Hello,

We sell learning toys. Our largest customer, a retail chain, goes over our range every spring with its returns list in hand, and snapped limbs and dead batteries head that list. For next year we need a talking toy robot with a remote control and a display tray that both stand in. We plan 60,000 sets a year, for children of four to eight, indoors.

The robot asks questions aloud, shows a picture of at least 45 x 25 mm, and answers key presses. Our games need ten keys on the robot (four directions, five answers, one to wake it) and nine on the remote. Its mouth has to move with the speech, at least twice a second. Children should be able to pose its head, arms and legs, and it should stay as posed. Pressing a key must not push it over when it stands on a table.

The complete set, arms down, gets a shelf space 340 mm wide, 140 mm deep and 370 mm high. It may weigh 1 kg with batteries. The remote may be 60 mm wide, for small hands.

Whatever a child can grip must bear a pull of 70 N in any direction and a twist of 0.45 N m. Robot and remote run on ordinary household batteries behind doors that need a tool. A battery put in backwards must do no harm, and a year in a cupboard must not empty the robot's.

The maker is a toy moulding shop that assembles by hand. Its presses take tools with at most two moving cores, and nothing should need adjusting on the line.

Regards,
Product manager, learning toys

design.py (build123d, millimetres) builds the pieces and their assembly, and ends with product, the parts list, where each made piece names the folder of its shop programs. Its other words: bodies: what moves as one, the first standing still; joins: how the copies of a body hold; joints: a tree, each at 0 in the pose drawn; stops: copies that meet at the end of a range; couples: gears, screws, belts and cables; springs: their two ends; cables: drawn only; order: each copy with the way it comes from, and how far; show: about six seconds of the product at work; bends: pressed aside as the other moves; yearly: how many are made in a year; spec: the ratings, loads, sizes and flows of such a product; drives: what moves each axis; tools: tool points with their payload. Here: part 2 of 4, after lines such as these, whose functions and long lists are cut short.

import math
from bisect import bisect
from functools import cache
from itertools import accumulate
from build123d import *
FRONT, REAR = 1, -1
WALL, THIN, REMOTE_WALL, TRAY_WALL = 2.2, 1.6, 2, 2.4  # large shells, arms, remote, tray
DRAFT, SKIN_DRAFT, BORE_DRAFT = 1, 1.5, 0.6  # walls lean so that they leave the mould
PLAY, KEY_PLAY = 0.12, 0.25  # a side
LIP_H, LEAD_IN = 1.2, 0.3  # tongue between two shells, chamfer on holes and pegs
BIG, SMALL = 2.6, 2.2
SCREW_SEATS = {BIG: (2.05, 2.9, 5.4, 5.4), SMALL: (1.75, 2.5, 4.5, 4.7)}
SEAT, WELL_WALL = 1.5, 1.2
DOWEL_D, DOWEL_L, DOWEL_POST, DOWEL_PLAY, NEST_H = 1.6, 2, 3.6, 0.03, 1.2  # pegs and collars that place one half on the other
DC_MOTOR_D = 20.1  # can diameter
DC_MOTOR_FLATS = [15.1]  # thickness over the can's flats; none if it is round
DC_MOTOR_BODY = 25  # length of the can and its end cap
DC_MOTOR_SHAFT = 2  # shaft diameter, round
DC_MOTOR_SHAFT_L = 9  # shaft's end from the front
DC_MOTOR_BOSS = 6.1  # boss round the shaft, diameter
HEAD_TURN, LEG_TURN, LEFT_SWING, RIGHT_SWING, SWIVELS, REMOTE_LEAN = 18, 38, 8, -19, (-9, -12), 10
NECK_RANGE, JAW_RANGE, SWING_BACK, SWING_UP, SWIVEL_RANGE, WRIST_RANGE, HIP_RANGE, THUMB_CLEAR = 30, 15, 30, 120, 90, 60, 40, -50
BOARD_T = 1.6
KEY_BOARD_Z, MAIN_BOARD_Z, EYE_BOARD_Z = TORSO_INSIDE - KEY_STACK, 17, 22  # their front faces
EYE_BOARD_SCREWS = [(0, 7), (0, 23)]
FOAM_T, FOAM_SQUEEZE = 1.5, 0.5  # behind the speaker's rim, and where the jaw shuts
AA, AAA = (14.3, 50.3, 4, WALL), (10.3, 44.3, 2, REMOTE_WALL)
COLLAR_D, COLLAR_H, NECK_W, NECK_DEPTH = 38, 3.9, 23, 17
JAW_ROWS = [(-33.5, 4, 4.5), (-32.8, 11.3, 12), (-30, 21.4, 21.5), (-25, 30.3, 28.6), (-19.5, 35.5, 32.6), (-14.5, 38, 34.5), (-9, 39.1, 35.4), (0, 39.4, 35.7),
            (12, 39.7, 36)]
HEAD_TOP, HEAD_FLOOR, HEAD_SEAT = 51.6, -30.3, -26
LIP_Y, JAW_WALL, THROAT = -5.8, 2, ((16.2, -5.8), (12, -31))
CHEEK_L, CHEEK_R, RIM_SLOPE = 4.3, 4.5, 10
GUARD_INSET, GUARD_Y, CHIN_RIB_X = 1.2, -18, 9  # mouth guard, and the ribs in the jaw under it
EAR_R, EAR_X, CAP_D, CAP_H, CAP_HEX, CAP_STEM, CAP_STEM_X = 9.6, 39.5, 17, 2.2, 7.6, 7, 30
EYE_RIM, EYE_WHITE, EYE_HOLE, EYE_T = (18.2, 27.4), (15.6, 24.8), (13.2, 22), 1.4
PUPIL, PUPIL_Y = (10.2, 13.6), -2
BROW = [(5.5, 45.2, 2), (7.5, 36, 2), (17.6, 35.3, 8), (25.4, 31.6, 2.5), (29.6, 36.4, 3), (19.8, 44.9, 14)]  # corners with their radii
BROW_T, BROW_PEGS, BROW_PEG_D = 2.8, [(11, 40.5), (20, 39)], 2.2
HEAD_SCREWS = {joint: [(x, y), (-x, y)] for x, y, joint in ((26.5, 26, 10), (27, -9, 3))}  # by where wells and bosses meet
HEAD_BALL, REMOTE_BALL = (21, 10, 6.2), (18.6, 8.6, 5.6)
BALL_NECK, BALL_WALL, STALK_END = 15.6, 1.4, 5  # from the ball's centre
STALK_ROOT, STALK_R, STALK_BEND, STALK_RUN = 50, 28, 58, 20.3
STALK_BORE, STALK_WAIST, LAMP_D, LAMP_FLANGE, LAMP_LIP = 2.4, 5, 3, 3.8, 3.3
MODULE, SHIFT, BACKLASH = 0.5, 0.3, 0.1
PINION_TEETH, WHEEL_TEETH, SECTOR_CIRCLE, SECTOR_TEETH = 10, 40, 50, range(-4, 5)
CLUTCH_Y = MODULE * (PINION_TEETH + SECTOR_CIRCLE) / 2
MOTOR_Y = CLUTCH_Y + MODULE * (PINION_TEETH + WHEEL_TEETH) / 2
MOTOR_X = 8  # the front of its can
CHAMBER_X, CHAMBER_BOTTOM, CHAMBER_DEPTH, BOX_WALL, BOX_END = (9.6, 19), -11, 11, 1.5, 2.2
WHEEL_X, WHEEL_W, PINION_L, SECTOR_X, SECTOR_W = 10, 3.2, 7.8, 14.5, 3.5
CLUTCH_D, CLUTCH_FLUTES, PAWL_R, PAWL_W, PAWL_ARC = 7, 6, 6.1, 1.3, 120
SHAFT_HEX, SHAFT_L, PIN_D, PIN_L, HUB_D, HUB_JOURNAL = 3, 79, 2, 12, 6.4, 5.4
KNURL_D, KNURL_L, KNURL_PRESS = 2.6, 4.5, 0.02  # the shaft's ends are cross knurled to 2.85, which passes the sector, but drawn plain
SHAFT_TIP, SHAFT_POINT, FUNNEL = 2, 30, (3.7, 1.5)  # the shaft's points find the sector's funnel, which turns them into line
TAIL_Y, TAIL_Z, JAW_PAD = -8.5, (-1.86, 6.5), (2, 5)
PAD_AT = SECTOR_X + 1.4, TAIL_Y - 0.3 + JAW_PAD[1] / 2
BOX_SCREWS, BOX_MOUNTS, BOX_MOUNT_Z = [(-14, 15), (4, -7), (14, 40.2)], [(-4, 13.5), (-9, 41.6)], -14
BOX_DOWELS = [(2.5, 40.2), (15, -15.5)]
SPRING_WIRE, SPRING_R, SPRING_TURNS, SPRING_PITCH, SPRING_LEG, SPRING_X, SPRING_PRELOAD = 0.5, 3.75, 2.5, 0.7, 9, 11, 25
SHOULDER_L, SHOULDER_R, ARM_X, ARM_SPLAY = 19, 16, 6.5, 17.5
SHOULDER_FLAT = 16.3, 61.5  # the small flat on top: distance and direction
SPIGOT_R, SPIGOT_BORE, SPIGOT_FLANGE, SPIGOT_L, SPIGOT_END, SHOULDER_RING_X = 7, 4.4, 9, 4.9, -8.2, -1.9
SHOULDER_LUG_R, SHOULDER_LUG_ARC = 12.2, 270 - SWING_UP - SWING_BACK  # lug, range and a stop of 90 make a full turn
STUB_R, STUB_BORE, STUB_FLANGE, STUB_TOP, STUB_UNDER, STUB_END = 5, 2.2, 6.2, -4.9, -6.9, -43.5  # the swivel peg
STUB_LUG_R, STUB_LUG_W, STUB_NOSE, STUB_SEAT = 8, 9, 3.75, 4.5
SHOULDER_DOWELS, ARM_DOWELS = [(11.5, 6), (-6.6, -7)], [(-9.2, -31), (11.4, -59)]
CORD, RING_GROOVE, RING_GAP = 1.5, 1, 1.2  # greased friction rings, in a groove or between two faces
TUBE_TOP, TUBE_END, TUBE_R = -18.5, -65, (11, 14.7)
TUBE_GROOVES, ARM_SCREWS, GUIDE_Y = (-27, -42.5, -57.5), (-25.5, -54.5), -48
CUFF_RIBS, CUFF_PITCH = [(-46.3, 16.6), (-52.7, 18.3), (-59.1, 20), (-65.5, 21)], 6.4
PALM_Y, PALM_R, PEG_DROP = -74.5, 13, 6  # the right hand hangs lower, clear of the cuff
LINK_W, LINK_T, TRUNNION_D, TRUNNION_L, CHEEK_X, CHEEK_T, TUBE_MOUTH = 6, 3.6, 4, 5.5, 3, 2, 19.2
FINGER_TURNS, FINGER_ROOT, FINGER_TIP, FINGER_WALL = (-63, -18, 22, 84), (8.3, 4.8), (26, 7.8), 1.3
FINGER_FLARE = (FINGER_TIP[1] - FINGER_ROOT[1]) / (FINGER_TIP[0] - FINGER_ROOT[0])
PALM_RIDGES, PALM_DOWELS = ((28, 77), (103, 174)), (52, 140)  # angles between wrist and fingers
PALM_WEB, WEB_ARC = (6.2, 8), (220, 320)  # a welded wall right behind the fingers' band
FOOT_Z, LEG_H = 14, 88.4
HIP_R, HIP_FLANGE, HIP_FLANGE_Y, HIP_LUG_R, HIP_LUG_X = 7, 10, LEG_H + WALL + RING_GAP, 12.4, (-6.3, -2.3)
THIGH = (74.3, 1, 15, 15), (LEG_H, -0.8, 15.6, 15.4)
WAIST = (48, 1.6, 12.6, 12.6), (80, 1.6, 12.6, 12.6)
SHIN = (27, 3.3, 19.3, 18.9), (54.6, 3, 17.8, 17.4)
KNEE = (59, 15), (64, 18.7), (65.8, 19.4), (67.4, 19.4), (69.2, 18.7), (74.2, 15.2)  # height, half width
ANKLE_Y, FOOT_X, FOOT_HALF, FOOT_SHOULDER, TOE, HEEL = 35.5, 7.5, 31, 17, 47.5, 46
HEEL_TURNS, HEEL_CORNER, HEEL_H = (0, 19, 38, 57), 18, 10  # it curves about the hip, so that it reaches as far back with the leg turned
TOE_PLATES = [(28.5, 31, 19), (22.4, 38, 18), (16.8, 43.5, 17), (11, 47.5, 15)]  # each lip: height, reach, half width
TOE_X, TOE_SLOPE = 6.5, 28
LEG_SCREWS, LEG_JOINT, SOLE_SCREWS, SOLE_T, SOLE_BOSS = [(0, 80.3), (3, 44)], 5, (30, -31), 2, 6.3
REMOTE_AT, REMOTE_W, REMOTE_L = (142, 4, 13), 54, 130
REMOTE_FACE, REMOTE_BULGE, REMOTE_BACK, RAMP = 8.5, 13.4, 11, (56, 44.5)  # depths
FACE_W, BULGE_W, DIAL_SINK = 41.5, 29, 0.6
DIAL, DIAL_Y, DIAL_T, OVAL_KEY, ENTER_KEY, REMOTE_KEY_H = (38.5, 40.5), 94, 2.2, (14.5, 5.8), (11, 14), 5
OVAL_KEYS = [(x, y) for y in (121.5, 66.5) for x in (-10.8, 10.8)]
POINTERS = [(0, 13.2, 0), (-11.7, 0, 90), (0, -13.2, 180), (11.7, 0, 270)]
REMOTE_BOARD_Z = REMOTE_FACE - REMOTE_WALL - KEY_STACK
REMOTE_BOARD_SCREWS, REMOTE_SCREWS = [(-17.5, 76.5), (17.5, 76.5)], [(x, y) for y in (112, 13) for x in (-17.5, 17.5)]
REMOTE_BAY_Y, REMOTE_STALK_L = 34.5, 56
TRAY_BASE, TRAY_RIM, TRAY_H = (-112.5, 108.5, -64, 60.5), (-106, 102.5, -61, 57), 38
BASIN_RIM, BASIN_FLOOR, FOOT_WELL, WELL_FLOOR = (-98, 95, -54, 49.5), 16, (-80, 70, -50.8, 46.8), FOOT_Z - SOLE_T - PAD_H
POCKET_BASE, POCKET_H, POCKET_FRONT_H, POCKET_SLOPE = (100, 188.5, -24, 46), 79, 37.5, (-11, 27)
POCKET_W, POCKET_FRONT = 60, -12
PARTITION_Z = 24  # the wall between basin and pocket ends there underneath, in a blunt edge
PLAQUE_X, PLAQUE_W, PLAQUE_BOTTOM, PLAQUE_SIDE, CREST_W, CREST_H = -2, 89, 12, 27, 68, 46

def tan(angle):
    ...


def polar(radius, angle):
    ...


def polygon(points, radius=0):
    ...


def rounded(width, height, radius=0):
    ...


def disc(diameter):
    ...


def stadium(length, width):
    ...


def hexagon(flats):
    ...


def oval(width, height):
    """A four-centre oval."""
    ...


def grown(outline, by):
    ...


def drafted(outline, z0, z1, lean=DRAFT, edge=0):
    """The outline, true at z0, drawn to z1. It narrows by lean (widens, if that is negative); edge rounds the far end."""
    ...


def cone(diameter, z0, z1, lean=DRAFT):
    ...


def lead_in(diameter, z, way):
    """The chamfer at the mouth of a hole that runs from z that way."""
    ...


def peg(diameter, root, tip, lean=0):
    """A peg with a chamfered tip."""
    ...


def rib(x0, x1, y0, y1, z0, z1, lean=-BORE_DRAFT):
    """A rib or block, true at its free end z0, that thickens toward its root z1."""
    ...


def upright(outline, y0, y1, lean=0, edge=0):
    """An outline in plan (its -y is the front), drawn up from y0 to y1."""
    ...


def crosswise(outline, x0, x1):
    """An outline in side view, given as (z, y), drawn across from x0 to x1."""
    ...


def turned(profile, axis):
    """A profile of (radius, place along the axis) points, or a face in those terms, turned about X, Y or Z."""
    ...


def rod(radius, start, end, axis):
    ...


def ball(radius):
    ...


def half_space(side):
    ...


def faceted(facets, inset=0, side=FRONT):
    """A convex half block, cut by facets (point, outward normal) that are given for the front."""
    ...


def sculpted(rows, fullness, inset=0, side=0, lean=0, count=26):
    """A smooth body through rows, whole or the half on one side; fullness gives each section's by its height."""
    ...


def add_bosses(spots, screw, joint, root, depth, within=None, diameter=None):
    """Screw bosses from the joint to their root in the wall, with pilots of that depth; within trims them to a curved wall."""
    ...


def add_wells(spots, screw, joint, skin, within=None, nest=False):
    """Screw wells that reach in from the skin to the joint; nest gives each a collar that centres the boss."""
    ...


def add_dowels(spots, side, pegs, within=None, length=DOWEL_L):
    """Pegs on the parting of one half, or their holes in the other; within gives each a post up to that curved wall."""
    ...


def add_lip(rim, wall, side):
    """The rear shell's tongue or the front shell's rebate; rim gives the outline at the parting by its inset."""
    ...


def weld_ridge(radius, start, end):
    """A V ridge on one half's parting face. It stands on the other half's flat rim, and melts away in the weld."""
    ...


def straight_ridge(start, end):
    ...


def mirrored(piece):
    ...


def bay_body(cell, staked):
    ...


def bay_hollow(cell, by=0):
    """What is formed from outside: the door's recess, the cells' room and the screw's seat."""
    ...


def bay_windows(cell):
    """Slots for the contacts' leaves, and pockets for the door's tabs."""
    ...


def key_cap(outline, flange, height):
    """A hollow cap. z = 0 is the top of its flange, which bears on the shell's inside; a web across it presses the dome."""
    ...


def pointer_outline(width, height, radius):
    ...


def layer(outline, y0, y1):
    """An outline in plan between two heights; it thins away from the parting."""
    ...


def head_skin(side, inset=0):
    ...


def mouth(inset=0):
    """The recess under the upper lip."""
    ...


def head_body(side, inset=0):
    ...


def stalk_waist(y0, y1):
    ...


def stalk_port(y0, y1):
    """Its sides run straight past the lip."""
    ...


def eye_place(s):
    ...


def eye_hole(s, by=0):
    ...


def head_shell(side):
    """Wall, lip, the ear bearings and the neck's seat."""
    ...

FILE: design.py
def make_head_front():
    with BuildPart() as shell:
        add(head_shell(FRONT))
        for (joint, spots), depth in zip(HEAD_SCREWS.items(), (14, 8)):
            add_bosses(spots, BIG, joint, 40, depth, head_body(FRONT, WALL / 2))
        add_bosses(EYE_BOARD_SCREWS, SMALL, EYE_BOARD_Z, 31.8, 8.5)
        for s in (1, -1):
            add([eye_hole(s), eye_place(s) * drafted(grown(oval(*EYE_WHITE), -0.2), -EYE_T, 2, -12)], mode=Mode.SUBTRACT)
            add([Pos(s * x, y) * cone(BROW_PEG_D + 0.1, 18, 40, 0) for x, y in BROW_PEGS], mode=Mode.SUBTRACT)
    return shell.part


def make_head_rear():
    # The back of the head carries the gearbox. All six screws go in from behind, so that it comes off with the jaw in place
    with BuildPart() as shell:
        add(head_shell(REAR))
        for joint, spots in HEAD_SCREWS.items():
            add_wells(spots, BIG, joint, -35, head_skin(0, WALL / 2))
        add_wells(BOX_MOUNTS, SMALL, BOX_MOUNT_Z, -35, head_skin(0, WALL / 2), nest=True)
    return shell.part


@cache
def jaw_skin(inset=0):
    return sculpted(JAW_ROWS, lambda y: 2.7 + 0.3 * math.tanh((y + 24) / 6), inset, count=18)


def jaw_trim():
    """All that lies above the rim and the ears, and behind the jaw."""
    far = 60
    with BuildSketch() as outline:
        with BuildLine():
            back = Line((-EAR_R - 40 * tan(3), -40), polar(EAR_R, 177))
            ear = ThreePointArc(back @ 1, (0, EAR_R), polar(EAR_R, 10))
            cheek = Line(ear @ 1, ear @ 1 + (ear % 1) * CHEEK_L)
            blend = JernArc(cheek @ 1, cheek % 1, CHEEK_R, 80 - RIM_SLOPE)
            Polyline(blend @ 1, blend @ 1 + (blend % 1) * 45, (far, far), (-far, far), (-far, -40), back @ 0)
        make_face()
    return crosswise(outline.face(), -far, far)


def jaw_keyhole(s, far=EAR_X + 1):
    return crosswise(hexagon(CAP_HEX + 0.04), s * (EAR_X - 4), s * far)


def jaw_slot():
    # The neck's way through the bowl. Its end meets the neck if the jaw is pulled open
    reach = NECK_DEPTH / 2 + 33 * tan(JAW_RANGE) + 0.1
    return upright(Pos(0, 20 - reach) * rounded(NECK_W + 1, 40, 5), -40, -22, -2)


def make_jaw():
    with BuildPart() as jaw:
        add(jaw_skin())
        add([jaw_skin(JAW_WALL), jaw_trim()], mode=Mode.SUBTRACT)
        for x in (CHIN_RIB_X, -CHIN_RIB_X):  # ribs that meet the mouth guard if the jaw is pushed up
            add(upright(Pos(x, -31) * rounded(1.2, 14), GUARD_Y - 0.4, -35, -BORE_DRAFT) & jaw_skin(JAW_WALL / 2))
        add([jaw_slot(), jaw_keyhole(1), jaw_keyhole(-1)], mode=Mode.SUBTRACT)
    return jaw.part


def make_mouth_guard():
    """Keeps fingers out of the gap between lip and jaw."""
    with BuildPart() as guard:
        add(head_skin(FRONT, GUARD_INSET) & mouth(-0.05) & rib(-45, 45, GUARD_Y, LIP_Y - 0.05, 0, 45, 0))
        add(head_skin(FRONT, GUARD_INSET + 1.3), mode=Mode.SUBTRACT)
    return guard.part


def make_ear_cap():
    """Its hexagon drives the jaw, and its stem runs in the head. The two caps are pressed home on the shaft's knurls, and trap the jaw."""
    end = SHAFT_L / 2 - EAR_X
    with BuildPart() as cap:
        with BuildSketch(Plane.XZ):
            with BuildLine():
                Polyline((0, CAP_H), (0, 0), (CAP_D / 2, 0), (CAP_D / 2 - 0.1, 0.9))
                TangentArc((0, CAP_H), (CAP_D / 2 - 0.1, 0.9), tangent=(1, 0))
            make_face()
        revolve(axis=Axis.Z)
        add([drafted(hexagon(CAP_HEX), 0, -1.5, BORE_DRAFT), drafted(hexagon(CAP_HEX - 0.04), -1.5, -2, 25)])
        add(cone(CAP_STEM, -2, CAP_STEM_X - EAR_X))
        chamfer(cap.edges().group_by(Axis.Z)[0], 0.4)
        add(drafted(hexagon(SHAFT_HEX + 0.02), CAP_STEM_X - EAR_X, end - KNURL_L + 0.1, 0), mode=Mode.SUBTRACT)  # clocks the cap before the knurl bites
        add(cone(KNURL_D - KNURL_PRESS, end - KNURL_L, end, 0), mode=Mode.SUBTRACT)
        add(cone(SHAFT_HEX + 1, CAP_STEM_X - EAR_X, CAP_STEM_X - EAR_X + 0.8, 45), mode=Mode.SUBTRACT)  # leads the shaft in
    return cap.part


def make_eye_white():
    with BuildPart() as white:
        add(drafted(grown(oval(*EYE_WHITE), -0.28), 0, EYE_T - 0.2, -12))
        add(drafted(Pos(0, PUPIL_Y) * grown(oval(*PUPIL), 0.05), 0, EYE_T, 0), mode=Mode.SUBTRACT)
    return white.part


def make_pupil():
    """A tinted lens that is put in from behind the white."""
    rise = 1.2
    reach = PUPIL[1] / 2 + 0.2
    radius = (reach**2 + rise**2) / (2 * rise)
    with BuildPart() as pupil:
        add(drafted(oval(*PUPIL), 0, EYE_T + rise + 1, 0) & Pos(0, 0, EYE_T + rise - radius) * ball(radius))
        add(drafted(grown(oval(*PUPIL), 0.7), 0, -1, 0))
        add(drafted(grown(oval(*PUPIL), -1.2), -1, 0.6, 10), mode=Mode.SUBTRACT)
    return pupil.part


def make_left_brow():
    with BuildSketch() as outline:
        Polygon(*(corner[:2] for corner in BROW), align=None)
        for x, y, radius in BROW:
            fillet(outline.vertices().sort_by_distance((x, y, 0))[0], radius)
    with BuildPart() as brow:
        add(drafted(grown(outline.face(), 0.4), 14, 36, 2))
        add(Pos(BROW_T / 4, 0, BROW_T) * head_skin(FRONT), mode=Mode.INTERSECT)
        fillet([e for e in brow.edges() if e.bounding_box().min.Z > 15], 1)
        add(Pos(0, 0, 0.05) * head_skin(FRONT), mode=Mode.SUBTRACT)
        for spot in BROW_PEGS:
            add(Pos(*spot) * peg(BROW_PEG_D, 36, 23) & Pos(0, 0, 1) * head_skin(FRONT))
    return brow.part


def make_right_brow():
    return mirrored(make_left_brow())


def ball_half(sizes):
    """About the ball's centre, the collar toward -y. Two of them are welded over the stalk's bead and head; each has a peg and a ridge on one side."""
    d, collar, stalk = sizes
    post, land = d / 2 - BALL_WALL - 1.2, (collar + stalk) / 4 + 0.1
    with BuildPart() as half:
        add([ball(d / 2), turned([(0, -BALL_NECK - 0.1), (collar / 2 - 0.5, -BALL_NECK), (collar / 2, -BALL_NECK + 0.5), (collar / 2, 0), (0, 0)], "Y")])
        add([ball(d / 2 - BALL_WALL), ball_bore(sizes), half_space(REAR)], mode=Mode.SUBTRACT)
        for s in (1, -1):
            add_dowels([(s * post, 0)], FRONT, s > 0, ball((d - BALL_WALL) / 2))
        add([weld_ridge((d - BALL_WALL) / 2, -55, 88), straight_ridge((land, 3.5 - BALL_NECK), (land, 0.5 - d / 2))])
    return half.part


def ball_bore(sizes, by=0.05):
    r, bead = sizes[2] / 2 + by, -BALL_NECK + 2.4
    return turned([(0, -BALL_NECK - 2), (r, -BALL_NECK - 2), (r, bead - 0.8 - by), (r + 0.5, bead - 0.5 - by), (r + 0.5, bead + 0.5 + by), (r, bead + 0.8 + by),
                   (r, -STALK_END), (0, -STALK_END)], "Y")


def stalk_tip(sizes):
    # The bead in the ball's collar, the head that keeps the ball from being pulled off, and the lamp's holder
    under = STALK_END + 1.5
    head = math.sqrt((sizes[0] / 2 - BALL_WALL) ** 2 - under**2) - 0.05
    profile = [(0, -under - 0.1), (head, -under), (head, -STALK_END - 0.1), (3.2, -STALK_END), (3.2, 2.1 - STALK_END), (0, 2.2 - STALK_END)]
    return [ball_bore(sizes, 0) & rod(6, -BALL_NECK + 1, -BALL_NECK + 4, "Y"), turned(profile, "Y")]


def lamp_pocket(depth):
    # The leads are threaded down the stalk before they get their plug, and the lamp's flange snaps in behind a lip
    flange, lip, legs = LAMP_FLANGE / 2 + 0.02, LAMP_LIP / 2, LAMP_D / 2 + 0.2
    profile = [(0, -depth), (STALK_BORE / 2, -depth), (legs, 0), (flange, 0), (flange, 1.05), (lip, 1.1), (lip, 1.7), (flange, 2.5), (0, 2.5)]
    return Pos(0, -STALK_END) * turned(profile, "Y")


def make_head_ball():
    return ball_half(HEAD_BALL)


def make_remote_ball():
    return ball_half(REMOTE_BALL)


HEAD_BALL_PLACE = Pos(-STALK_R, STALK_ROOT) * Rot(0, 0, STALK_BEND) * Pos(STALK_R, STALK_RUN)
FROM_BALL = HEAD_BALL_PLACE.inverse()  # the head's stalk is drawn about its ball, along which its core is pulled
STALK_FOOT = HEAD_TOP - WALL - 0.35


def along_head_stalk(diameter):
    start = STALK_FOOT - 1.5
    with BuildLine() as path:
        Line((0, start), (0, STALK_ROOT))
        bend = JernArc((0, STALK_ROOT), (0, 1), STALK_R, STALK_BEND)
        Line(bend @ 1, bend @ 1 + (bend % 1) * (STALK_RUN - STALK_END))
    return Solid.sweep(Pos(0, start) * Rot(-90, 0, 0) * disc(diameter), path.wire())


def head_stalk_bore():
    return FROM_BALL * along_head_stalk(STALK_BORE) + lamp_pocket(12)


def make_head_stalk():
    """A closed tube, so that the wires can't be reached."""
    foot = STALK_FOOT
    with BuildPart() as stalk:
        with Locations(FROM_BALL):
            add(along_head_stalk(HEAD_BALL[2]).split(Plane.XZ.offset(-HEAD_TOP), Keep.BOTTOM))
            add([stalk_waist(foot, HEAD_TOP), rod(5, foot - 1.5, foot, "Y")])
        add(stalk_tip(HEAD_BALL))
        add(head_stalk_bore(), mode=Mode.SUBTRACT)
    return stalk.part


# ---------------------------------------------------------------- jaw drive
# Gears are drawn about z; ALONG_X lays them on the jaw's axis, with their +x up.

ALONG_X = Plane(origin=(0, 0, 0), x_dir=(0, 1, 0), z_dir=(1, 0, 0)).location


def gear_outline(count, shift, phase=0, teeth=None):
    """Involute teeth of 20 degrees; tooth k stands at k + phase pitches. With teeth, a sector that is closed through the centre."""
    pitch = MODULE * count / 2
    base, tip, root = pitch * math.cos(math.radians(20)), pitch + MODULE * (1 + shift), pitch - MODULE * (1.25 - shift)

    def involute(r):
        angle = math.acos(min(base / r, 1))
        return math.tan(angle) - angle

    def half(r):
        return math.degrees((MODULE * (math.pi / 2 + 2 * shift * tan(20)) - BACKLASH / 2) / (2 * pitch) + involute(pitch) - involute(r))

    low, step, chosen = max(base, root), 360 / count, list(teeth or range(count))
    radii = low, (low + tip) / 2, tip
    with BuildSketch() as outline:
        with BuildLine():
            for k in chosen:
                at = (k + phase) * step
                for s in (1, -1):
                    ThreePointArc(*(polar(r, at + s * half(r)) for r in radii))
                    if low > root:
                        Line(polar(root, at + s * half(low)), polar(low, at + s * half(low)))
                Line(polar(tip, at - half(tip)), polar(tip, at + half(tip)))
                if not teeth or k != chosen[-1]:
                    Line(polar(root, at + half(low)), polar(root, at + step - half(low)))
            if teeth:
                first, last = (chosen[0] + phase) * step - half(low), (chosen[-1] + phase) * step + half(low)
                Polyline(polar(root, last), polar(2, last + 70), polar(2, first - 70), polar(root, first))
        make_face()
    return outline.face()


def make_motor_pinion():
    """It is pressed on the shaft's knurl until its vented floor meets the shaft's end."""
    with BuildPart() as pinion:
        add(drafted(gear_outline(PINION_TEETH, SHIFT, 0.5), 0, PINION_L, 0))
        add([cone(DC_MOTOR_SHAFT - 0.04, 0, MOTOR_X + DC_MOTOR_SHAFT_L - WHEEL_X, 0), cone(1, 0, PINION_L, 0), lead_in(DC_MOTOR_SHAFT - 0.1, 0, 1)],
            mode=Mode.SUBTRACT)
    return pinion.part


def make_clutch_wheel():
    """Two spokes centre it on the pinion's hub. Two spring pawls lie in the hub's flutes and ride out at 0.02 N m, which spares the teeth a blow."""
    bore = 15.6
    with BuildSketch() as pawl:
        SlotArc(Edge.make_circle(PAWL_R, start_angle=0, end_angle=PAWL_ARC), PAWL_W)
        SlotArc(Edge.make_line(polar(PAWL_R, PAWL_ARC), polar(CLUTCH_D / 2 + 0.02, PAWL_ARC)), PAWL_W)
    with BuildPart() as wheel:
        with BuildSketch():
            add(gear_outline(WHEEL_TEETH, -SHIFT))
            Circle(bore / 2, mode=Mode.SUBTRACT)
            Rectangle(bore + 0.4, 2.6)
            Circle(CLUTCH_D / 2 + 0.1, mode=Mode.SUBTRACT)
            with PolarLocations(0, 2):
                add(pawl.sketch)
        extrude(amount=WHEEL_W - 0.2)
    return wheel.part


def make_clutch_pinion():
    with BuildPart() as pinion:
        with BuildSketch(Plane.XY.offset(-0.2)):
            Circle(CLUTCH_D / 2)
            with PolarLocations(CLUTCH_D / 2 + PAWL_W / math.sqrt(2), CLUTCH_FLUTES):
                Rectangle(2 * PAWL_W, 2 * PAWL_W, rotation=45, mode=Mode.SUBTRACT)
        extrude(amount=WHEEL_W + 0.2)
        add(drafted(gear_outline(PINION_TEETH, SHIFT), WHEEL_W, CHAMBER_X[1] - WHEEL_X - 0.3, 0))
        add(cone(CLUTCH_D + 2, WHEEL_W - 0.1, WHEEL_W + 0.8, 0))  # shoulder for the wheel
        add([cone(PIN_D + 0.15, -1, 10, 0), lead_in(PIN_D, -0.2, 1)], mode=Mode.SUBTRACT)
    return pinion.part


SPRING_PEG = -7, SPRING_R + SPRING_WIRE / 2 + 1


def make_sector():
    """z is the head's x. Its tail carries the spring's peg and meets the gearbox's stops. Its spare teeth keep it in mesh while the spring is still slack."""
    top, (x0, x1) = SECTOR_X + SECTOR_W, CHAMBER_X
    with BuildPart() as sector:
        add(drafted(gear_outline(SECTOR_CIRCLE, -SHIFT, 0.5, SECTOR_TEETH), SECTOR_X, top, 0))
        add(drafted(polygon([(0, TAIL_Z[0]), (0, 3), (TAIL_Y + 3, TAIL_Z[1]), (TAIL_Y, TAIL_Z[1]), (TAIL_Y, TAIL_Z[0])]), SECTOR_X, top - 0.7, 0))
        add([cone(HUB_D, SECTOR_X, x0 + 0.2, BORE_DRAFT), cone(HUB_D, SECTOR_X, x1 - 0.2, BORE_DRAFT)])
        add([cone(HUB_JOURNAL, x0 + 0.2, x0 - BOX_END, 0), cone(HUB_JOURNAL, x1 - 0.2, x1 + BOX_END, 0)])
        add(Pos(*SPRING_PEG) * cone(2, SECTOR_X, x0 + 0.6, 0))
        add(drafted(Rot(0, 0, 90) * hexagon(SHAFT_HEX + 0.02), 0, 30, 0), mode=Mode.SUBTRACT)
        flare = math.degrees(math.atan((FUNNEL[0] - SHAFT_HEX) / 2 / FUNNEL[1]))
        add(drafted(Rot(0, 0, 90) * hexagon(FUNNEL[0]), x1 + BOX_END, x1 + BOX_END - FUNNEL[1], flare), mode=Mode.SUBTRACT)
    return sector.part


def make_jaw_shaft():
    end, tip, knurl = SHAFT_L / 2, SHAFT_TIP / 2, KNURL_D / 2
    half = [(0, end), (tip, end), (knurl, end - (knurl - tip) / tan(SHAFT_POINT)), (knurl, end - KNURL_L),
            (SHAFT_HEX, end - KNURL_L - (SHAFT_HEX - knurl) / tan(SHAFT_POINT))]
    with BuildPart() as shaft:
        with BuildSketch():
            add(hexagon(SHAFT_HEX))
        extrude(amount=end, both=True)
        add(turned([(r, -z) for r, z in half] + half[::-1], "Z"), mode=Mode.INTERSECT)
    return shaft.part


def make_jaw_spring():
    """Its two legs hang down, one on the gearbox's rib and one on the sector's peg."""
    coil = Edge.make_helix(SPRING_PITCH, SPRING_PITCH * SPRING_TURNS, SPRING_R).rotate(Axis.Z, -90)
    first, last = Edge.make_line(coil @ 0 - (coil % 0) * SPRING_LEG, coil @ 0), Edge.make_line(coil @ 1, coil @ 1 + (coil % 1) * SPRING_LEG)
    with BuildPart() as spring:
        for run in (first, coil, last):
            with BuildSketch(Plane(run @ 0, z_dir=run % 0)):
                Circle(SPRING_WIRE / 2)
            sweep(path=run, is_frenet=run is coil)
    return spring.part


BOX_TOP, BOX_BACK = MOTOR_Y + DC_MOTOR_FLATS[0] / 2 + 0.12, MOTOR_X - DC_MOTOR_BODY - 0.1
BOX_FLOOR = 2 * MOTOR_Y - BOX_TOP
OPEN_STOP = -TAIL_Z[0] * polar(1, JAW_RANGE)[0] - TAIL_Y * polar(1, JAW_RANGE)[1]


def gearbox_skin(side, inset=0):
    x0, x1, back = CHAMBER_X[0] - BOX_END, CHAMBER_X[1] + BOX_END, BOX_BACK - BOX_WALL
    low, floor, top = CHAMBER_BOTTOM - BOX_WALL, BOX_FLOOR - BOX_WALL, BOX_TOP + BOX_WALL
    outline = polygon([(x0, low), (x1, low), (x1, top), (back, top), (back, floor), (x0, floor)], 1.5)
    return drafted(grown(outline, -inset), 0, side * (CHAMBER_DEPTH + BOX_WALL - inset), BORE_DRAFT)


def gearbox_ports():
    return [rod(HUB_JOURNAL / 2 + 0.1, 5, 24, "X"), Pos(0, MOTOR_Y) * crosswise(stadium(17, DC_MOTOR_BOSS + 0.2), BOX_BACK - 3, BOX_BACK + 1)]


def gearbox_half(side, lugs):
    """All three axes lie in the parting, so they are laid into the rear half one by one. The lid's padded rib winds the spring as it closes."""
    (x0, x1), middle = CHAMBER_X, sum(CHAMBER_X) / 2
    with BuildPart() as box:
        add(gearbox_skin(side))
        for x, y in lugs + BOX_DOWELS:
            reach = Rot(0, 0, 0 if CHAMBER_BOTTOM < y < 0 else 90 if y < MOTOR_Y else -90) * Pos(3, 0) * stadium(11.6, 5.6)
            add(drafted(Pos(x, y) * reach, 0, side * SEAT))
        add_dowels(BOX_DOWELS, side, side == REAR, length=SEAT)
        add(rib(x0, x1, CHAMBER_BOTTOM, BOX_TOP, 0, side * CHAMBER_DEPTH, BORE_DRAFT), mode=Mode.SUBTRACT)
        add(rib(BOX_BACK, MOTOR_X + 0.1, BOX_FLOOR, BOX_TOP, 0, side * (DC_MOTOR_D / 2 + 0.05), BORE_DRAFT), mode=Mode.SUBTRACT)
        if side == REAR:
            add(rib(x0 - 0.5, x1 + 0.5, TAIL_Y - 0.3, TAIL_Y + 1.7, -OPEN_STOP, -CHAMBER_DEPTH - 0.5))
        else:
            (x, y), (width, length) = PAD_AT, JAW_PAD
            add(rib(x - width / 2, x + width / 2, CHAMBER_BOTTOM - 0.5, y + length / 2, TAIL_Z[1] + FOAM_T - FOAM_SQUEEZE, CHAMBER_DEPTH + 0.5))
        add(Pos(0, MOTOR_Y) * rod(DC_MOTOR_BOSS / 2 + 0.05, MOTOR_X - 1, x0 + 1, "X"), mode=Mode.SUBTRACT)
        add(Pos(0, CLUTCH_Y) * rod(PIN_D / 2 + 0.03, middle - PIN_L / 2 - 0.1, middle + PIN_L / 2 + 0.1, "X"), mode=Mode.SUBTRACT)
        add(gearbox_ports(), mode=Mode.SUBTRACT)
    return box.part


def make_gearbox_front():
    pilot, _, boss, _ = SCREW_SEATS[SMALL]
    with BuildPart() as box:
        add(gearbox_half(FRONT, BOX_SCREWS))
        with Locations(BOX_SCREWS):
            add(cone(boss, 6.8, 0, -BORE_DRAFT))
            add([cone(pilot, 0, 5.8, BORE_DRAFT), lead_in(pilot, 0, 1)], mode=Mode.SUBTRACT)
    return box.part


def make_gearbox_rear():
    hole = SCREW_SEATS[SMALL][1]
    with BuildPart() as box:
        add(gearbox_half(REAR, BOX_SCREWS + BOX_MOUNTS))
        add_bosses(BOX_MOUNTS, SMALL, BOX_MOUNT_Z, 0, 5.8)
        with Locations(BOX_SCREWS):
            add(cone(hole, 0, -SEAT, 0), mode=Mode.SUBTRACT)
        with Locations(BOX_MOUNTS):
            add(cone(hole, 0, BOX_MOUNT_Z + 7), mode=Mode.SUBTRACT)  # cores the boss out
    return box.part


# ---------------------------------------------------------------- arms
# Both arms are the same mouldings; the right one is turned round, so that its screws face the back.

ARM_PLACE = Pos(ARM_X, 0) * Rot(0, 0, ARM_SPLAY)


@cache
def shoulder_skin(inset=0):
    with BuildSketch() as profile:
        Ellipse(SHOULDER_R - inset, SHOULDER_L - inset)
        Polygon((0, inset - 0.1), (20, inset + 0.5), (20, 30), (0, 30), align=None, mode=Mode.INTERSECT)
    return turned(profile.face(), "X")


def ring_groove(radius, at):
    """Profile points of the groove for a friction ring, in the order of rising place."""
    return [(radius, at - 1.05), (radius - RING_GROOVE, at - 0.95), (radius - RING_GROOVE, at + 0.95), (radius, at + 1.05)]


def shoulder_ports():
    return [rod(SPIGOT_BORE, -10, 2.5, "X"), ARM_PLACE * rod(STUB_R + PLAY, -20, STUB_UNDER, "Y")]


def shoulder_half(side):
    """The spigot turns in the torso. The swivel peg runs in the wall and the lower rib, its ring rubs on the upper rib, and a block stops it."""
    end, bearing, block = SPIGOT_END, STUB_UNDER - 0.03, math.sqrt((STUB_FLANGE + 0.25) ** 2 - STUB_LUG_W**2 / 4)
    fan, roof = polygon([(0, 0), *(polar(30, s * SHOULDER_LUG_ARC / 2 - 90) for s in (-1, 1))]), STUB_TOP + RING_GAP
    within = shoulder_skin(THIN / 2)
    with BuildPart() as half:
        add(shoulder_skin() & faceted([((*polar(*SHOULDER_FLAT), 0), (*polar(1, SHOULDER_FLAT[1]), tan(SKIN_DRAFT)))], 0, side))
        add(turned([(0, end - 0.15), (SPIGOT_FLANGE, end), (SPIGOT_FLANGE, -SPIGOT_L - 0.05), (SPIGOT_R, -SPIGOT_L), *ring_groove(SPIGOT_R, SHOULDER_RING_X),
                    (SPIGOT_R, 1), (0, 1)], "X"))
        add(crosswise(fan & disc(2 * SHOULDER_LUG_R), end, 0) & rib(end + 0.1, -SPIGOT_L - 0.5, -20, 20, 0, side * 20, BORE_DRAFT))  # stop lug
        add([shoulder_skin(THIN), half_space(-side)], mode=Mode.SUBTRACT)
        add([ARM_PLACE * rib(-20, 20, y0, y1, 0, side * 20) & within for y0, y1 in ((bearing - 2.4, bearing - 0.06), (roof + 0.03, roof + 1.4))])
        add(ARM_PLACE * rib(-20, -STUB_LUG_W / 2, bearing - 1, STUB_TOP - 0.2, side * block, side * 20) & within)
        add(ARM_PLACE * rib(-0.8, 0.8, bearing - 1, 0, side * (STUB_LUG_R + 0.4), side * 20) & within)
        add(rib(ARM_X - 0.6, ARM_X + 0.6, 0, 20, 0, side * 20) & within)  # ties the screw's post to the wall
        add(shoulder_ports(), mode=Mode.SUBTRACT)
        if side == FRONT:
            add_wells([(ARM_X, 0)], SMALL, 0, 18, within)
        else:
            add_bosses([(ARM_X, 0)], SMALL, 0, -18, 13.3, within, 5.6)
        add_dowels(SHOULDER_DOWELS[:1], side, side == REAR, within)
        add_dowels(SHOULDER_DOWELS[1:], side, side == REAR)
    return half.part


def make_shoulder_front():
    return shoulder_half(FRONT)


def make_shoulder_rear():
    return shoulder_half(REAR)


def swivel_bore():
    return upright(disc(2 * STUB_BORE), STUB_TOP + RING_GAP, STUB_END - 0.5, -BORE_DRAFT)


def make_swivel_peg():
    """One tough piece from the shoulder to the middle of the arm, whose upper screw passes through it."""
    nose, under = STUB_TOP + RING_GAP - 0.25, STUB_UNDER
    with BuildPart() as peg:
        add(turned([(0, STUB_END - 0.1), (STUB_R - LEAD_IN, STUB_END), (STUB_R, STUB_END + LEAD_IN), (STUB_R, under), (STUB_FLANGE, under + 0.02),
                    (STUB_FLANGE, STUB_TOP - 0.03), (STUB_NOSE, STUB_TOP), (STUB_NOSE, nose), (0, nose + 0.05)], "Y"))
        add(rib(0, 20, under + 0.05, STUB_TOP - 0.1, 0, STUB_LUG_W / 2, BORE_DRAFT).fuse(rib(0, 20, under + 0.05, STUB_TOP - 0.1, 0, -STUB_LUG_W / 2, BORE_DRAFT))
            & rod(STUB_LUG_R, under, 0, "Y"))  # stop lug
        add(swivel_bore(), mode=Mode.SUBTRACT)
        with Locations((0, ARM_SCREWS[0])):
            add([cone(SCREW_SEATS[SMALL][1], -STUB_R, STUB_R, 0), *(cone(7.6, s * STUB_SEAT, s * 6, -DRAFT) for s in (1, -1))], mode=Mode.SUBTRACT)
    return peg.part


def tube_radius(y):
    return TUBE_R[0] + (TUBE_R[1] - TUBE_R[0]) * (y - TUBE_TOP) / (TUBE_END - TUBE_TOP)


@cache
def tube_skin(inset=0):
    top, end = TUBE_TOP - inset, TUBE_END + inset
    grooves = [(tube_radius(y + d) - (0.3 if d == 0 else 0), y + d) for y in TUBE_GROOVES[::-1] for d in (-0.3, 0, 0.3)] * (not inset)
    with BuildSketch() as profile:
        Polygon((0, end - 0.4), (tube_radius(end) - inset, end), *grooves, (tube_radius(top) - inset, top), (0, top + 0.3), align=None)
        fillet([v for v in profile.vertices() if v.X > 1 and min(abs(v.Y - top), abs(v.Y - end)) < 0.01], max(1.2 - inset, 0.4))
    return turned(profile.face(), "Y")


def arm_ports():
    return [rod(STUB_R + DOWEL_PLAY, STUB_END - 0.5, 0, "Y"), rod(TUBE_MOUTH / 2, TUBE_END - 3, TUBE_END + 2.2, "Y")]


def arm_half(side):
    """The upper screw clamps the swivel peg and the lower one the wrist's tongue; a notched rib keeps each straight."""
    joints, within = (STUB_SEAT, LINK_T / 2), tube_skin(THIN / 2)
    end_wall = 3.7 if side == FRONT else 3  # it carries the peg, and in front reaches the screw's well
    with BuildPart() as half:
        add(tube_skin())
        add([tube_skin(THIN), half_space(-side)], mode=Mode.SUBTRACT)
        add([rib(-20, 20, y0, y1, 0, side * 20) & within for y0, y1 in ((TUBE_TOP - end_wall, TUBE_TOP - 1), (STUB_END + 1.2, STUB_END + 2.6))])
        add(arm_ports(), mode=Mode.SUBTRACT)
        add(rib(-20, 20, GUIDE_Y - 0.6, GUIDE_Y + 0.6, 0, side * 20) & within)
        add(rib(-LINK_W / 2 - 0.05, LINK_W / 2 + 0.05, GUIDE_Y - 2, GUIDE_Y + 2, -LINK_T / 2 - 0.05, LINK_T / 2 + 0.05, 0), mode=Mode.SUBTRACT)
        for y, joint, depth in zip(ARM_SCREWS, joints, (6.1, 10.5)):
            if side == FRONT:
                add_wells([(0, y)], SMALL, joint, 18, within)
            else:
                add_bosses([(0, y)], SMALL, -joint, -18, depth, within, 5.6)
        add_dowels(ARM_DOWELS, side, side == REAR, within)
    return half.part


def make_arm_front():
    return arm_half(FRONT)


def make_arm_rear():
    return arm_half(REAR)


def cuff_bore():
    top, end = CUFF_RIBS[0][0] + CUFF_PITCH / 2, CUFF_RIBS[-1][0] - CUFF_PITCH / 2
    seat = top - 4
    return turned([(0, top + 1), (tube_radius(top + 1) + 0.04, top + 1), (tube_radius(seat) + 0.04, seat), (CUFF_RIBS[1][1] - 3.6, CUFF_RIBS[1][0]),
                   (CUFF_RIBS[2][1] - 3.4, CUFF_RIBS[2][0]), (CUFF_RIBS[3][1] - 3.3, end - 1), (0, end - 1)], "Y")

def make_cuff():
    with BuildPart() as cuff:
        with BuildSketch():
            for y, radius in CUFF_RIBS:
                with Locations((0, y)):
                    with Locations((radius - 3.6, 0)):
                        Circle(3.6)
                    Rectangle(radius - 3.6, 7.2, align=(Align.MIN, Align.CENTER))
            Polygon((0, CUFF_RIBS[0][0] + CUFF_PITCH / 2 + 0.2), (30, CUFF_RIBS[0][0] + CUFF_PITCH / 2 - 0.6), (30, CUFF_RIBS[-1][0] - CUFF_PITCH / 2 + 0.6),
                    (0, CUFF_RIBS[-1][0] - CUFF_PITCH / 2 - 0.2), align=None, mode=Mode.INTERSECT)
        revolve(axis=Axis.Y)
        add(cuff_bore(), mode=Mode.SUBTRACT)
    return cuff.part


def wrist_tongue(palm, start):
    # About the palm's centre, which lies at that height on the arm
    with BuildPart() as tongue:
        add([rib(-LINK_W / 2, LINK_W / 2, start, GUIDE_Y - palm + 2, 0, s * LINK_T / 2, DRAFT) for s in (1, -1)])
        add(Pos(0, ARM_SCREWS[1] - palm) * cone(SCREW_SEATS[SMALL][1], -LINK_T, LINK_T, 0), mode=Mode.SUBTRACT)
    return tongue.part


def make_wrist_link():
    """The left palm turns on its trunnions, with a friction ring on each."""
    with BuildPart() as link:
        add(wrist_tongue(PALM_Y, 0))
        add([cone(8, 0, s * LINK_T / 2) for s in (1, -1)])
        add([peg(TRUNNION_D, s * LINK_T / 2, s * TRUNNION_L, BORE_DRAFT) for s in (1, -1)])
    return link.part


def make_wrist_peg():
    """The right palm is cemented on its cross bar, and its collar bears in the mouth of the arm."""
    mouth = TUBE_END - PALM_Y + PEG_DROP
    with BuildPart() as peg:
        add([wrist_tongue(PALM_Y - PEG_DROP, mouth), layer(disc(TUBE_MOUTH - 0.2), mouth - 0.7, mouth + 1.7)])
        add([rib(-LINK_T / 2, LINK_T / 2, 0, mouth, 0, s * LINK_W / 2, DRAFT) for s in (1, -1)])
        add(rod(TRUNNION_D / 2, -TRUNNION_L, TRUNNION_L, "X"))
    return peg.part


def finger(inset=0, start=FINGER_ROOT[0] - 2):
    """One finger toward -y, from the palm's centre."""
    (root, thin), (tip, thick) = FINGER_ROOT, FINGER_TIP

    def flank(at, less=0):
        return thin + (at - root) * FINGER_FLARE - inset - less, -at

    crease = [flank(tip - 2.3), flank(tip - 2, 0.3), flank(tip - 1.7)] * (not inset)
    with BuildSketch() as profile:
        with BuildLine():
            Polyline((0, -tip - thick + inset), (0, 0.2 - start), flank(start), *crease, flank(tip))
            ThreePointArc(flank(tip), (polar(thick - inset, -45)[0], polar(thick - inset, -45)[1] - tip), (0, -tip - thick + inset))
        make_face()
    return turned(profile.face(), "Y")


def finger_notches():
    return [Rot(0, 0, turn) * finger(-0.1) for turn in FINGER_TURNS]


def fingers_half(side):
    """Four hollow half fingers on a band that is trapped in the palm."""
    (root, thin), (tip, thick) = FINGER_ROOT, FINGER_TIP
    with BuildPart() as half:
        add([Rot(0, 0, turn) * finger() for turn in FINGER_TURNS])
        fan = polygon([(0, 0), *(polar(30, turn - 90) for turn in (FINGER_TURNS[0] - 28, -30, 30, FINGER_TURNS[-1] + 28))])
        add(cone(2 * root + 2.8, 0, side * 5.6) & drafted(fan, 0, side * 6))
        add([half_space(-side), cone(2 * root, 0, side * 8, -DRAFT)], mode=Mode.SUBTRACT)
        add([Rot(0, 0, turn) * finger(FINGER_WALL, 11.3) for turn in FINGER_TURNS], mode=Mode.SUBTRACT)
        for turn in FINGER_TURNS[0], FINGER_TURNS[-1]:
            add_dowels([polar(tip, turn - 90)], side, side == REAR, Rot(0, 0, turn) * finger(FINGER_WALL / 2))
        if side == REAR:
            rim = FINGER_WALL / 2
            flanks = [straight_ridge(*((s * (thin + (at - root) * FINGER_FLARE - rim), -at) for at in (PALM_R + 2, tip - 3))) for s in (1, -1)]
            add([Rot(0, 0, turn) * ridge for turn in FINGER_TURNS for ridge in (Pos(0, -tip) * weld_ridge(thick - rim, 180, 360), *flanks)])
            add(weld_ridge(root + 0.7, FINGER_TURNS[0] - 115, FINGER_TURNS[-1] - 65))
    return half.part


def make_fingers_front():
    return fingers_half(FRONT)


def make_fingers_rear():
    return fingers_half(REAR)


def wrist_slot(side):
    """The link's way into the palm; its ends stop the wrist."""
    half, far = LINK_W / 2 + 0.03, 18
    if side == FRONT:
        way = [(0, 6), (half, 6), (half, far), (0, far)]
    else:
        way = [(0, far), (-far, far), *(tuple(Vector(-half, y).rotate(Axis.Z, WRIST_RANGE))[:2] for y in (far, 6)), (0, 6)]
    return crosswise(polygon(way), -3, 3) & rib(-LINK_T / 2 - 0.3, LINK_T / 2 + 0.3, -20, 20, 0, side * 20, DRAFT)


def palm_half(side):
    within, (inner, outer) = ball(PALM_R - THIN / 2), PALM_WEB
    web = polygon([(inner, 0), (outer, 0), (outer + 0.1, side * 10), (inner - 0.1, side * 10)])
    with BuildPart() as half:
        add(ball(PALM_R))
        add([ball(PALM_R - THIN), half_space(-side)], mode=Mode.SUBTRACT)
        for s in (1, -1):  # cheeks for the trunnions
            add(rib(s * CHEEK_X, s * (CHEEK_X + CHEEK_T), -6, 4.4, 0, side * PALM_R) & within)
        add([rod(TRUNNION_D / 2 + 0.06, -6, 6, "X"), wrist_slot(side), *finger_notches()], mode=Mode.SUBTRACT)
        add(Rot(0, 0, WEB_ARC[0]) * Solid.revolve(Plane.XZ * web, WEB_ARC[1] - WEB_ARC[0], Axis.Z) & within)
        add_dowels([polar(PALM_R - THIN - 1.1, turn) for turn in PALM_DOWELS], side, side == REAR, within)
        if side == REAR:
            add([weld_ridge((inner + outer) / 2, WEB_ARC[0] + 2, WEB_ARC[1] - 2), *(weld_ridge(PALM_R - THIN / 2, *arc) for arc in PALM_RIDGES)])
    return half.part


def make_palm_front():
    return palm_half(FRONT)


def make_palm_rear():
    return palm_half(REAR)


# ---------------------------------------------------------------- legs
# Drawn for the left; the right is its mirror.

def tier_facets(tier, bevel=1.2):
    """Facets of a square column between two rows, with bevelled corners."""
    (y0, x0, w0, d0), (y1, x1, w1, d1) = tier
    rise, lean = y1 - y0, tan(SKIN_DRAFT)
    facets = [((0, y0, 0), (0, -1, lean)), ((0, y1, 0), (0, 1, lean)), ((0, y0, d0), (0, (d0 - d1) / rise, 1))]
    for s in (1, -1):
        slope = (s * x0 + w0 - s * x1 - w1) / rise
        facets += [((x0 + s * w0, y0, 0), (s, slope, lean)), ((x0 + s * (w0 - lean * d0 - bevel), y0, d0), (s, slope + (d0 - d1) / rise, 1))]
    return facets


def heel_points():
    """The heel in plan, from its inner corner outward: x, and how far back."""
    return [(FOOT_X - FOOT_HALF, HEEL_CORNER), *(polar(HEEL, 90 - turn) for turn in HEEL_TURNS)]


def foot_facets(side, plate=0):
    """The heel, or one of the four plates that overlap down the toe."""
    _, x, half, depth = SHIN[0]
    facets = [((0, 0, 0), (0, -1, tan(BORE_DRAFT))), ((0, ANKLE_Y + 5, 0), (0, 1, tan(DRAFT))), ((0, 0, TOE if side == FRONT else HEEL), (0, 0, 1))]
    for s in (1, -1):
        ankle, edge = x + s * (half - 0.3), FOOT_X + s * FOOT_HALF
        facets += [((edge, 0, 0), (s, 0, tan(2))), ((ankle, ANKLE_Y, 0), (s * (ANKLE_Y - FOOT_SHOULDER), abs(edge - ankle), 1.2))]
    if side == REAR:
        round_heel = [((x0, 0, z0), (z0 - z1, 0, x1 - x0)) for (x0, z0), (x1, z1) in zip(heel_points(), heel_points()[1:])]
        return facets + [((0, ANKLE_Y, depth - 0.3), (0, HEEL - depth, ANKLE_Y - HEEL_H))] + round_heel
    y, z, width = TOE_PLATES[plate]
    facets += [((0, y, z), (0, 1, tan(TOE_SLOPE)))] + [((TOE_X + s * width, y, z), (s * 1.1, 1, 0.65)) for s in (1, -1)]
    if plate < len(TOE_PLATES) - 1:
        return facets + [((0, y, z), (0, -0.9, 1))]
    return facets + [((TOE_X + s * width, 0, TOE), (s, 0, 0.9)) for s in (1, -1)]


@cache
def leg_skin(side, inset=0):
    with BuildPart() as skin:
        add([faceted(tier_facets(tier), inset, side) for tier in (THIGH, WAIST, SHIN)])
        if side == REAR:
            add(faceted(foot_facets(side), inset, side))
        else:
            add([faceted(foot_facets(side, plate), inset, side) for plate in range(len(TOE_PLATES))])
    return skin.part


def hip_bore():
    return rod(HIP_R - 1.8, LEG_H - 3, HIP_FLANGE_Y + 4, "Y")


def sole_pilot(side):
    return Pos(FOOT_X, 0, SOLE_SCREWS[side == REAR]) * rod(SCREW_SEATS[SMALL][0] / 2, -1, SOLE_BOSS + 0.5, "Y")


def leg_half(side):
    """The hip's journal turns in the torso's floor. Its flange squeezes a friction ring on that floor, and carries the stop lug."""
    flange, screw = HIP_FLANGE_Y, SOLE_SCREWS[side == REAR]
    with BuildPart() as half:
        add(leg_skin(side))
        add(turned([(0, LEG_H - 1), (HIP_R, LEG_H - 1), (HIP_R, flange - 0.05), (HIP_FLANGE, flange), (HIP_FLANGE, flange + 2), (0, flange + 2.2)], "Y")
            & half_space(side))
        if side == FRONT:
            add(rib(*HIP_LUG_X, flange + 0.2, flange + 1.8, HIP_LUG_R, 0) & rod(HIP_LUG_R, flange, flange + 2, "Y"))
        add([leg_skin(side, WALL), hip_bore()], mode=Mode.SUBTRACT)
        add(rib(FOOT_X - 2.1, FOOT_X + 2.1, 1.2, SOLE_BOSS, screw - side * 2.4, side * 60) & leg_skin(side, WALL / 2))  # takes the sole's screw
        add(sole_pilot(side), mode=Mode.SUBTRACT)
        for spot, tier in zip(LEG_SCREWS, (THIGH, SHIN)):
            wall = min(row[3] for row in tier) - 0.6
            if side == FRONT:
                add_bosses([spot], BIG, LEG_JOINT, wall, wall - 1 - LEG_JOINT)
            else:
                add_wells([spot], BIG, LEG_JOINT, -wall, nest=True)
    return half.part


def make_left_leg_front():
    return leg_half(FRONT)


def make_left_leg_rear():
    return leg_half(REAR)


def make_right_leg_front():
    return mirrored(leg_half(FRONT))


def make_right_leg_rear():
    return mirrored(leg_half(REAR))


def knee_skin(inset=0):
    rows = [(y, 0, half, half - 0.3) for y, half in KNEE]
    tiers = [tier_facets(tier, 1.6) for tier in zip(rows, rows[1:])]
    return faceted([tiers[0][0], tiers[-1][1], *(facet for tier in tiers for facet in tier[2:])], inset)


def knee_bore():
    (_, _, half, depth), _ = WAIST
    return faceted(tier_facets([(y, 0, half, depth) for y, *_ in WAIST]), -0.05)


def make_knee():
    """Two of them are cemented round the leg's waist."""
    with BuildPart() as knee:
        add(knee_skin())
        add([knee_skin(THIN), knee_bore()], mode=Mode.SUBTRACT)
    return knee.part


def make_left_sole():
    # Drawn in plan about the hip, z up from its underside; the toe points to -y
    toe = [(FOOT_HALF - 1.5, -29), (13.5, -TOE)]
    outline = heel_points() + [(FOOT_X + x, y) for x, y in toe] + [(FOOT_X - x, y) for x, y in toe[::-1]]
    with BuildPart() as sole:
        add(drafted(grown(polygon(outline[::-1], 3), -1), SOLE_T, 0, 5))
        for z in SOLE_SCREWS:  # seats that meet the foot's draft
            add(Pos(FOOT_X, -z) * cone(5, 1, SOLE_T + (abs(z) - 2.5) * tan(BORE_DRAFT), 0))
            add(Pos(FOOT_X, -z) * cone(SCREW_SEATS[SMALL][1], 0, 3, 0), mode=Mode.SUBTRACT)
    return sole.part


def make_right_sole():
    return mirrored(make_left_sole())


# ---------------------------------------------------------------- remote

REMOTE_BAY = Pos(0, REMOTE_BAY_Y, -REMOTE_BACK) * Rot(0, 0, 90)
REMOTE_BALL_PLACE = Pos(0, REMOTE_L + REMOTE_STALK_L)


def remote_outline(inset=0):
    return Pos(0, REMOTE_L / 2) * rounded(REMOTE_W - 2 * inset, REMOTE_L - 2 * inset, 6 - inset)


def above_face(lift=0):
    """All that lies in front of the key face and its ramp."""
    far = 40
    way = [(REMOTE_FACE, REMOTE_L + far), (REMOTE_FACE, RAMP[0]), (REMOTE_BULGE, RAMP[1]), (REMOTE_BULGE, -far), (far, -far), (far, REMOTE_L + far)]
    return crosswise(grown(polygon(way), -lift), -far, far)


@cache
def remote_skin(side, inset=0):
    if side == REAR:
        return drafted(remote_outline(inset), 0, inset - REMOTE_BACK, SKIN_DRAFT, 3 - inset)
    bevel = (REMOTE_BULGE - REMOTE_FACE, 0, (FACE_W - BULGE_W) / 2)
    with BuildPart() as skin:
        add(drafted(remote_outline(inset), 0, REMOTE_BULGE + 1, SKIN_DRAFT))
        add(faceted([((s * FACE_W / 2, 0, REMOTE_FACE), (s * bevel[0], 0, bevel[2])) for s in (1, -1)], inset), mode=Mode.INTERSECT)
        add(above_face(-inset), mode=Mode.SUBTRACT)
        if not inset:
            walls = [f for f in skin.faces() if 0 < f.normal_at().Z < 0.1]
            fillet([e for f in walls for e in f.edges() if e.bounding_box().min.Z > 0.1], 1)
    return skin.part


def remote_port():
    return stalk_port(REMOTE_L - 4, REMOTE_L + 2)


def remote_pointer():
    return pointer_outline(14, 11.5, 2)


def dial_seat(by=0):
    return drafted(Pos(0, DIAL_Y) * grown(oval(*DIAL), 0.15 + by), REMOTE_FACE - DIAL_SINK - by, REMOTE_FACE + 1, -2)


def remote_key_holes():
    keys = [Pos(*spot) * stadium(*OVAL_KEY) for spot in OVAL_KEYS] + [Pos(0, DIAL_Y) * oval(*ENTER_KEY)]
    keys += [Pos(x, DIAL_Y + y) * Rot(0, 0, turn) * remote_pointer() for x, y, turn in POINTERS]
    return [drafted(grown(key, KEY_PLAY), REMOTE_FACE - REMOTE_WALL - 0.5, REMOTE_FACE + 4, 0) for key in keys]


def remote_shell(side):
    with BuildPart() as shell:
        add(remote_skin(side))
        add(remote_skin(side, REMOTE_WALL), mode=Mode.SUBTRACT)
        add_lip(remote_outline, REMOTE_WALL, side)
        add(remote_port(), mode=Mode.SUBTRACT)
    return shell.part


def make_remote_front():
    with BuildPart() as shell:
        add(remote_shell(FRONT))
        add_bosses(REMOTE_BOARD_SCREWS + REMOTE_SCREWS[:2], SMALL, REMOTE_BOARD_Z, REMOTE_FACE - 0.9, 5.4)
        add_bosses(REMOTE_SCREWS[2:], SMALL, REMOTE_BOARD_Z - BOARD_T, REMOTE_BULGE, 7, remote_skin(FRONT, REMOTE_WALL / 2))
        add([dial_seat(), *remote_key_holes()], mode=Mode.SUBTRACT)
    return shell.part


def make_remote_rear(staked=True):
    # Its upper wells clamp the board
    with BuildPart() as shell:
        add(remote_shell(REAR))
        add(REMOTE_BAY * bay_body(AAA, staked))
        add_wells(REMOTE_SCREWS, SMALL, REMOTE_BOARD_Z - BOARD_T, 1 - REMOTE_BACK)
        add([REMOTE_BAY * cut for cut in (bay_hollow(AAA), *bay_windows(AAA))], mode=Mode.SUBTRACT)
    return shell.part


def make_dial():
    with BuildPart() as dial:
        add(drafted(Pos(0, DIAL_Y) * oval(*DIAL), REMOTE_FACE - DIAL_SINK, REMOTE_FACE - DIAL_SINK + DIAL_T, 2, 1.2))
        add(remote_key_holes(), mode=Mode.SUBTRACT)
    return dial.part


def make_oval_key():
    return key_cap(stadium(*OVAL_KEY), grown(stadium(*OVAL_KEY), 0.8), REMOTE_KEY_H - 1.4)


def make_enter_key():
    return key_cap(oval(*ENTER_KEY), grown(oval(*ENTER_KEY), 0.8), REMOTE_KEY_H)


def make_pointer_key():
    return key_cap(remote_pointer(), grown(remote_pointer(), 0.8), REMOTE_KEY_H)


def remote_stalk_bores():
    # Two tapered bores that meet halfway
    depth = REMOTE_STALK_L / 2
    middle, start = REMOTE_L + REMOTE_STALK_L - STALK_END - depth, REMOTE_L - REMOTE_WALL - 2
    return [REMOTE_BALL_PLACE * lamp_pocket(depth), upright(disc(STALK_BORE), middle, start, -BORE_DRAFT)]


def make_remote_stalk():
    foot, tip = REMOTE_L - REMOTE_WALL - 0.2, REMOTE_L + REMOTE_STALK_L - STALK_END
    with BuildPart() as stalk:
        add(rod(REMOTE_BALL[2] / 2, REMOTE_L + 1, tip, "Y"))
        add([REMOTE_BALL_PLACE * solid for solid in stalk_tip(REMOTE_BALL)])
        add([stalk_waist(foot, REMOTE_L + 1), rod(4.4, foot - 1.5, foot, "Y")])
        add(turned([(0, REMOTE_L), (7.5, REMOTE_L + 0.15), (7.5, REMOTE_L + 2.2), (6.7, REMOTE_L + 3), (0, REMOTE_L + 3.15)], "Y"))
        add(remote_stalk_bores(), mode=Mode.SUBTRACT)
    return stalk.part


# ---------------------------------------------------------------- tray, drawn as it stands

def frustum(lower, z0, upper, z1, inset, radius, reach):
    """A block between two rectangles, carried on to the heights in reach; its far end and corners are rounded."""
    rings = []
    for z in reach:
        x0, x1, y0, y1 = (a + (b - a) * (z - z0) / (z1 - z0) + s * inset for a, b, s in zip(lower, upper, (1, -1, 1, -1)))
        rings.append(Wire.make_polygon([(x0, y0, z), (x1, y0, z), (x1, y1, z), (x0, y1, z)]))
    block = Solid.make_loft(rings, ruled=True)
    return block.fillet(radius, [e for e in block.edges() if abs(e.center().Z - reach[0]) > 0.01]) if radius else block


def narrowed(block, by):
    return tuple(v + s * by for v, s in zip(block, (1, -1, 1, -1)))


def plaque(inset):
    """The sunk panel for the label; it is open upward."""
    half = PLAQUE_W / 2
    with BuildSketch() as outline:
        with BuildLine():
            ThreePointArc((-half, PLAQUE_SIDE - 3), (0, PLAQUE_BOTTOM), (half, PLAQUE_SIDE - 3))
            Polyline((half, PLAQUE_SIDE - 3), (half + 1, 60), (-half - 1, 60), (-half, PLAQUE_SIDE - 3))
        make_face()
        fillet([v for v in outline.vertices() if v.Y < 50], 8)
    return Pos(PLAQUE_X, TRAY_RIM[2] + 0.2 + inset, 0) * Rot(90 - SKIN_DRAFT, 0, 0) * drafted(grown(outline.face(), inset / 2), 0, 7, -50)


@cache
def tray_skin(inset=0):
    """The solid tray; with an inset, the hollow under it."""
    low, x, y, z = -1 if inset else 0, *REMOTE_AT
    radius = (CREST_W**2 / 4 + (CREST_H - TRAY_H) ** 2) / (2 * (CREST_H - TRAY_H))
    tower = frustum(POCKET_BASE, 0, narrowed(POCKET_BASE, POCKET_H * tan(4.5)), POCKET_H, inset, 0, (low, POCKET_H - inset))
    scoop = grown(polygon([(-40, POCKET_FRONT_H), (POCKET_SLOPE[0], POCKET_FRONT_H), (POCKET_SLOPE[1] + 14, POCKET_H + 14), (-40, POCKET_H + 14)]), inset)
    tower = (tower - Solid.extrude(Plane.YZ * scoop, (200, 0, 0))).solid()
    tower = tower.fillet(3.5 - inset, [e for e in tower.edges() if e.center().Z > 0.01])
    floor = Plane(REMOTE_AT, z_dir=(0, *polar(1, 90 - REMOTE_LEAN))).offset(-inset - 0.1)  # square to the remote, so that it stays leaning back
    back = y + REMOTE_BACK / math.cos(math.radians(REMOTE_LEAN))
    seat = x - POCKET_W / 2 + 2, x + POCKET_W / 2 - 2, POCKET_FRONT + 1.5, back
    opening = x - POCKET_W / 2 - 1, x + POCKET_W / 2 + 1, POCKET_FRONT - 3, back + (POCKET_H - z) * tan(REMOTE_LEAN)
    basin = frustum(narrowed(BASIN_RIM, 2), BASIN_FLOOR, BASIN_RIM, TRAY_H, -inset, 2 + inset, (60, BASIN_FLOOR - inset))
    crest = Pos(PLAQUE_X, 0, CREST_H - radius) * rod(radius - inset, TRAY_RIM[2] + 0.5 + inset / 2, BASIN_RIM[2] + 2, "Y")
    with BuildPart() as tray:
        add(frustum(TRAY_BASE, 0, TRAY_RIM, TRAY_H, inset, 3.5 - inset, (low, TRAY_H - inset)) - basin)
        if not inset:
            fillet(tray.faces().sort_by(Axis.Z)[-1].inner_wires()[0].edges(), 2.8)
        add([tower, (crest & rib(-60, 60, -80, 0, TRAY_H - 5, 60, 0)) - basin])
        if inset:
            add(Pos(-2 * inset, 0) * tower & Pos(0, 0, PARTITION_Z) * half_space(REAR))
        add(frustum(narrowed(FOOT_WELL, 0.6), WELL_FLOOR, FOOT_WELL, BASIN_FLOOR, -inset, 1 + inset, (BASIN_FLOOR + 1, WELL_FLOOR - inset)), mode=Mode.SUBTRACT)
        add(plaque(inset), mode=Mode.SUBTRACT)
        add(frustum(seat, z, opening, POCKET_H, -inset, 2 + inset, (90, 2 - inset)).split(floor, Keep.TOP), mode=Mode.SUBTRACT)
        if not inset:
            fillet([e for e in tray.edges(Select.NEW) if e.center().Z > POCKET_FRONT_H - 3], 1.5)
    return tray.part
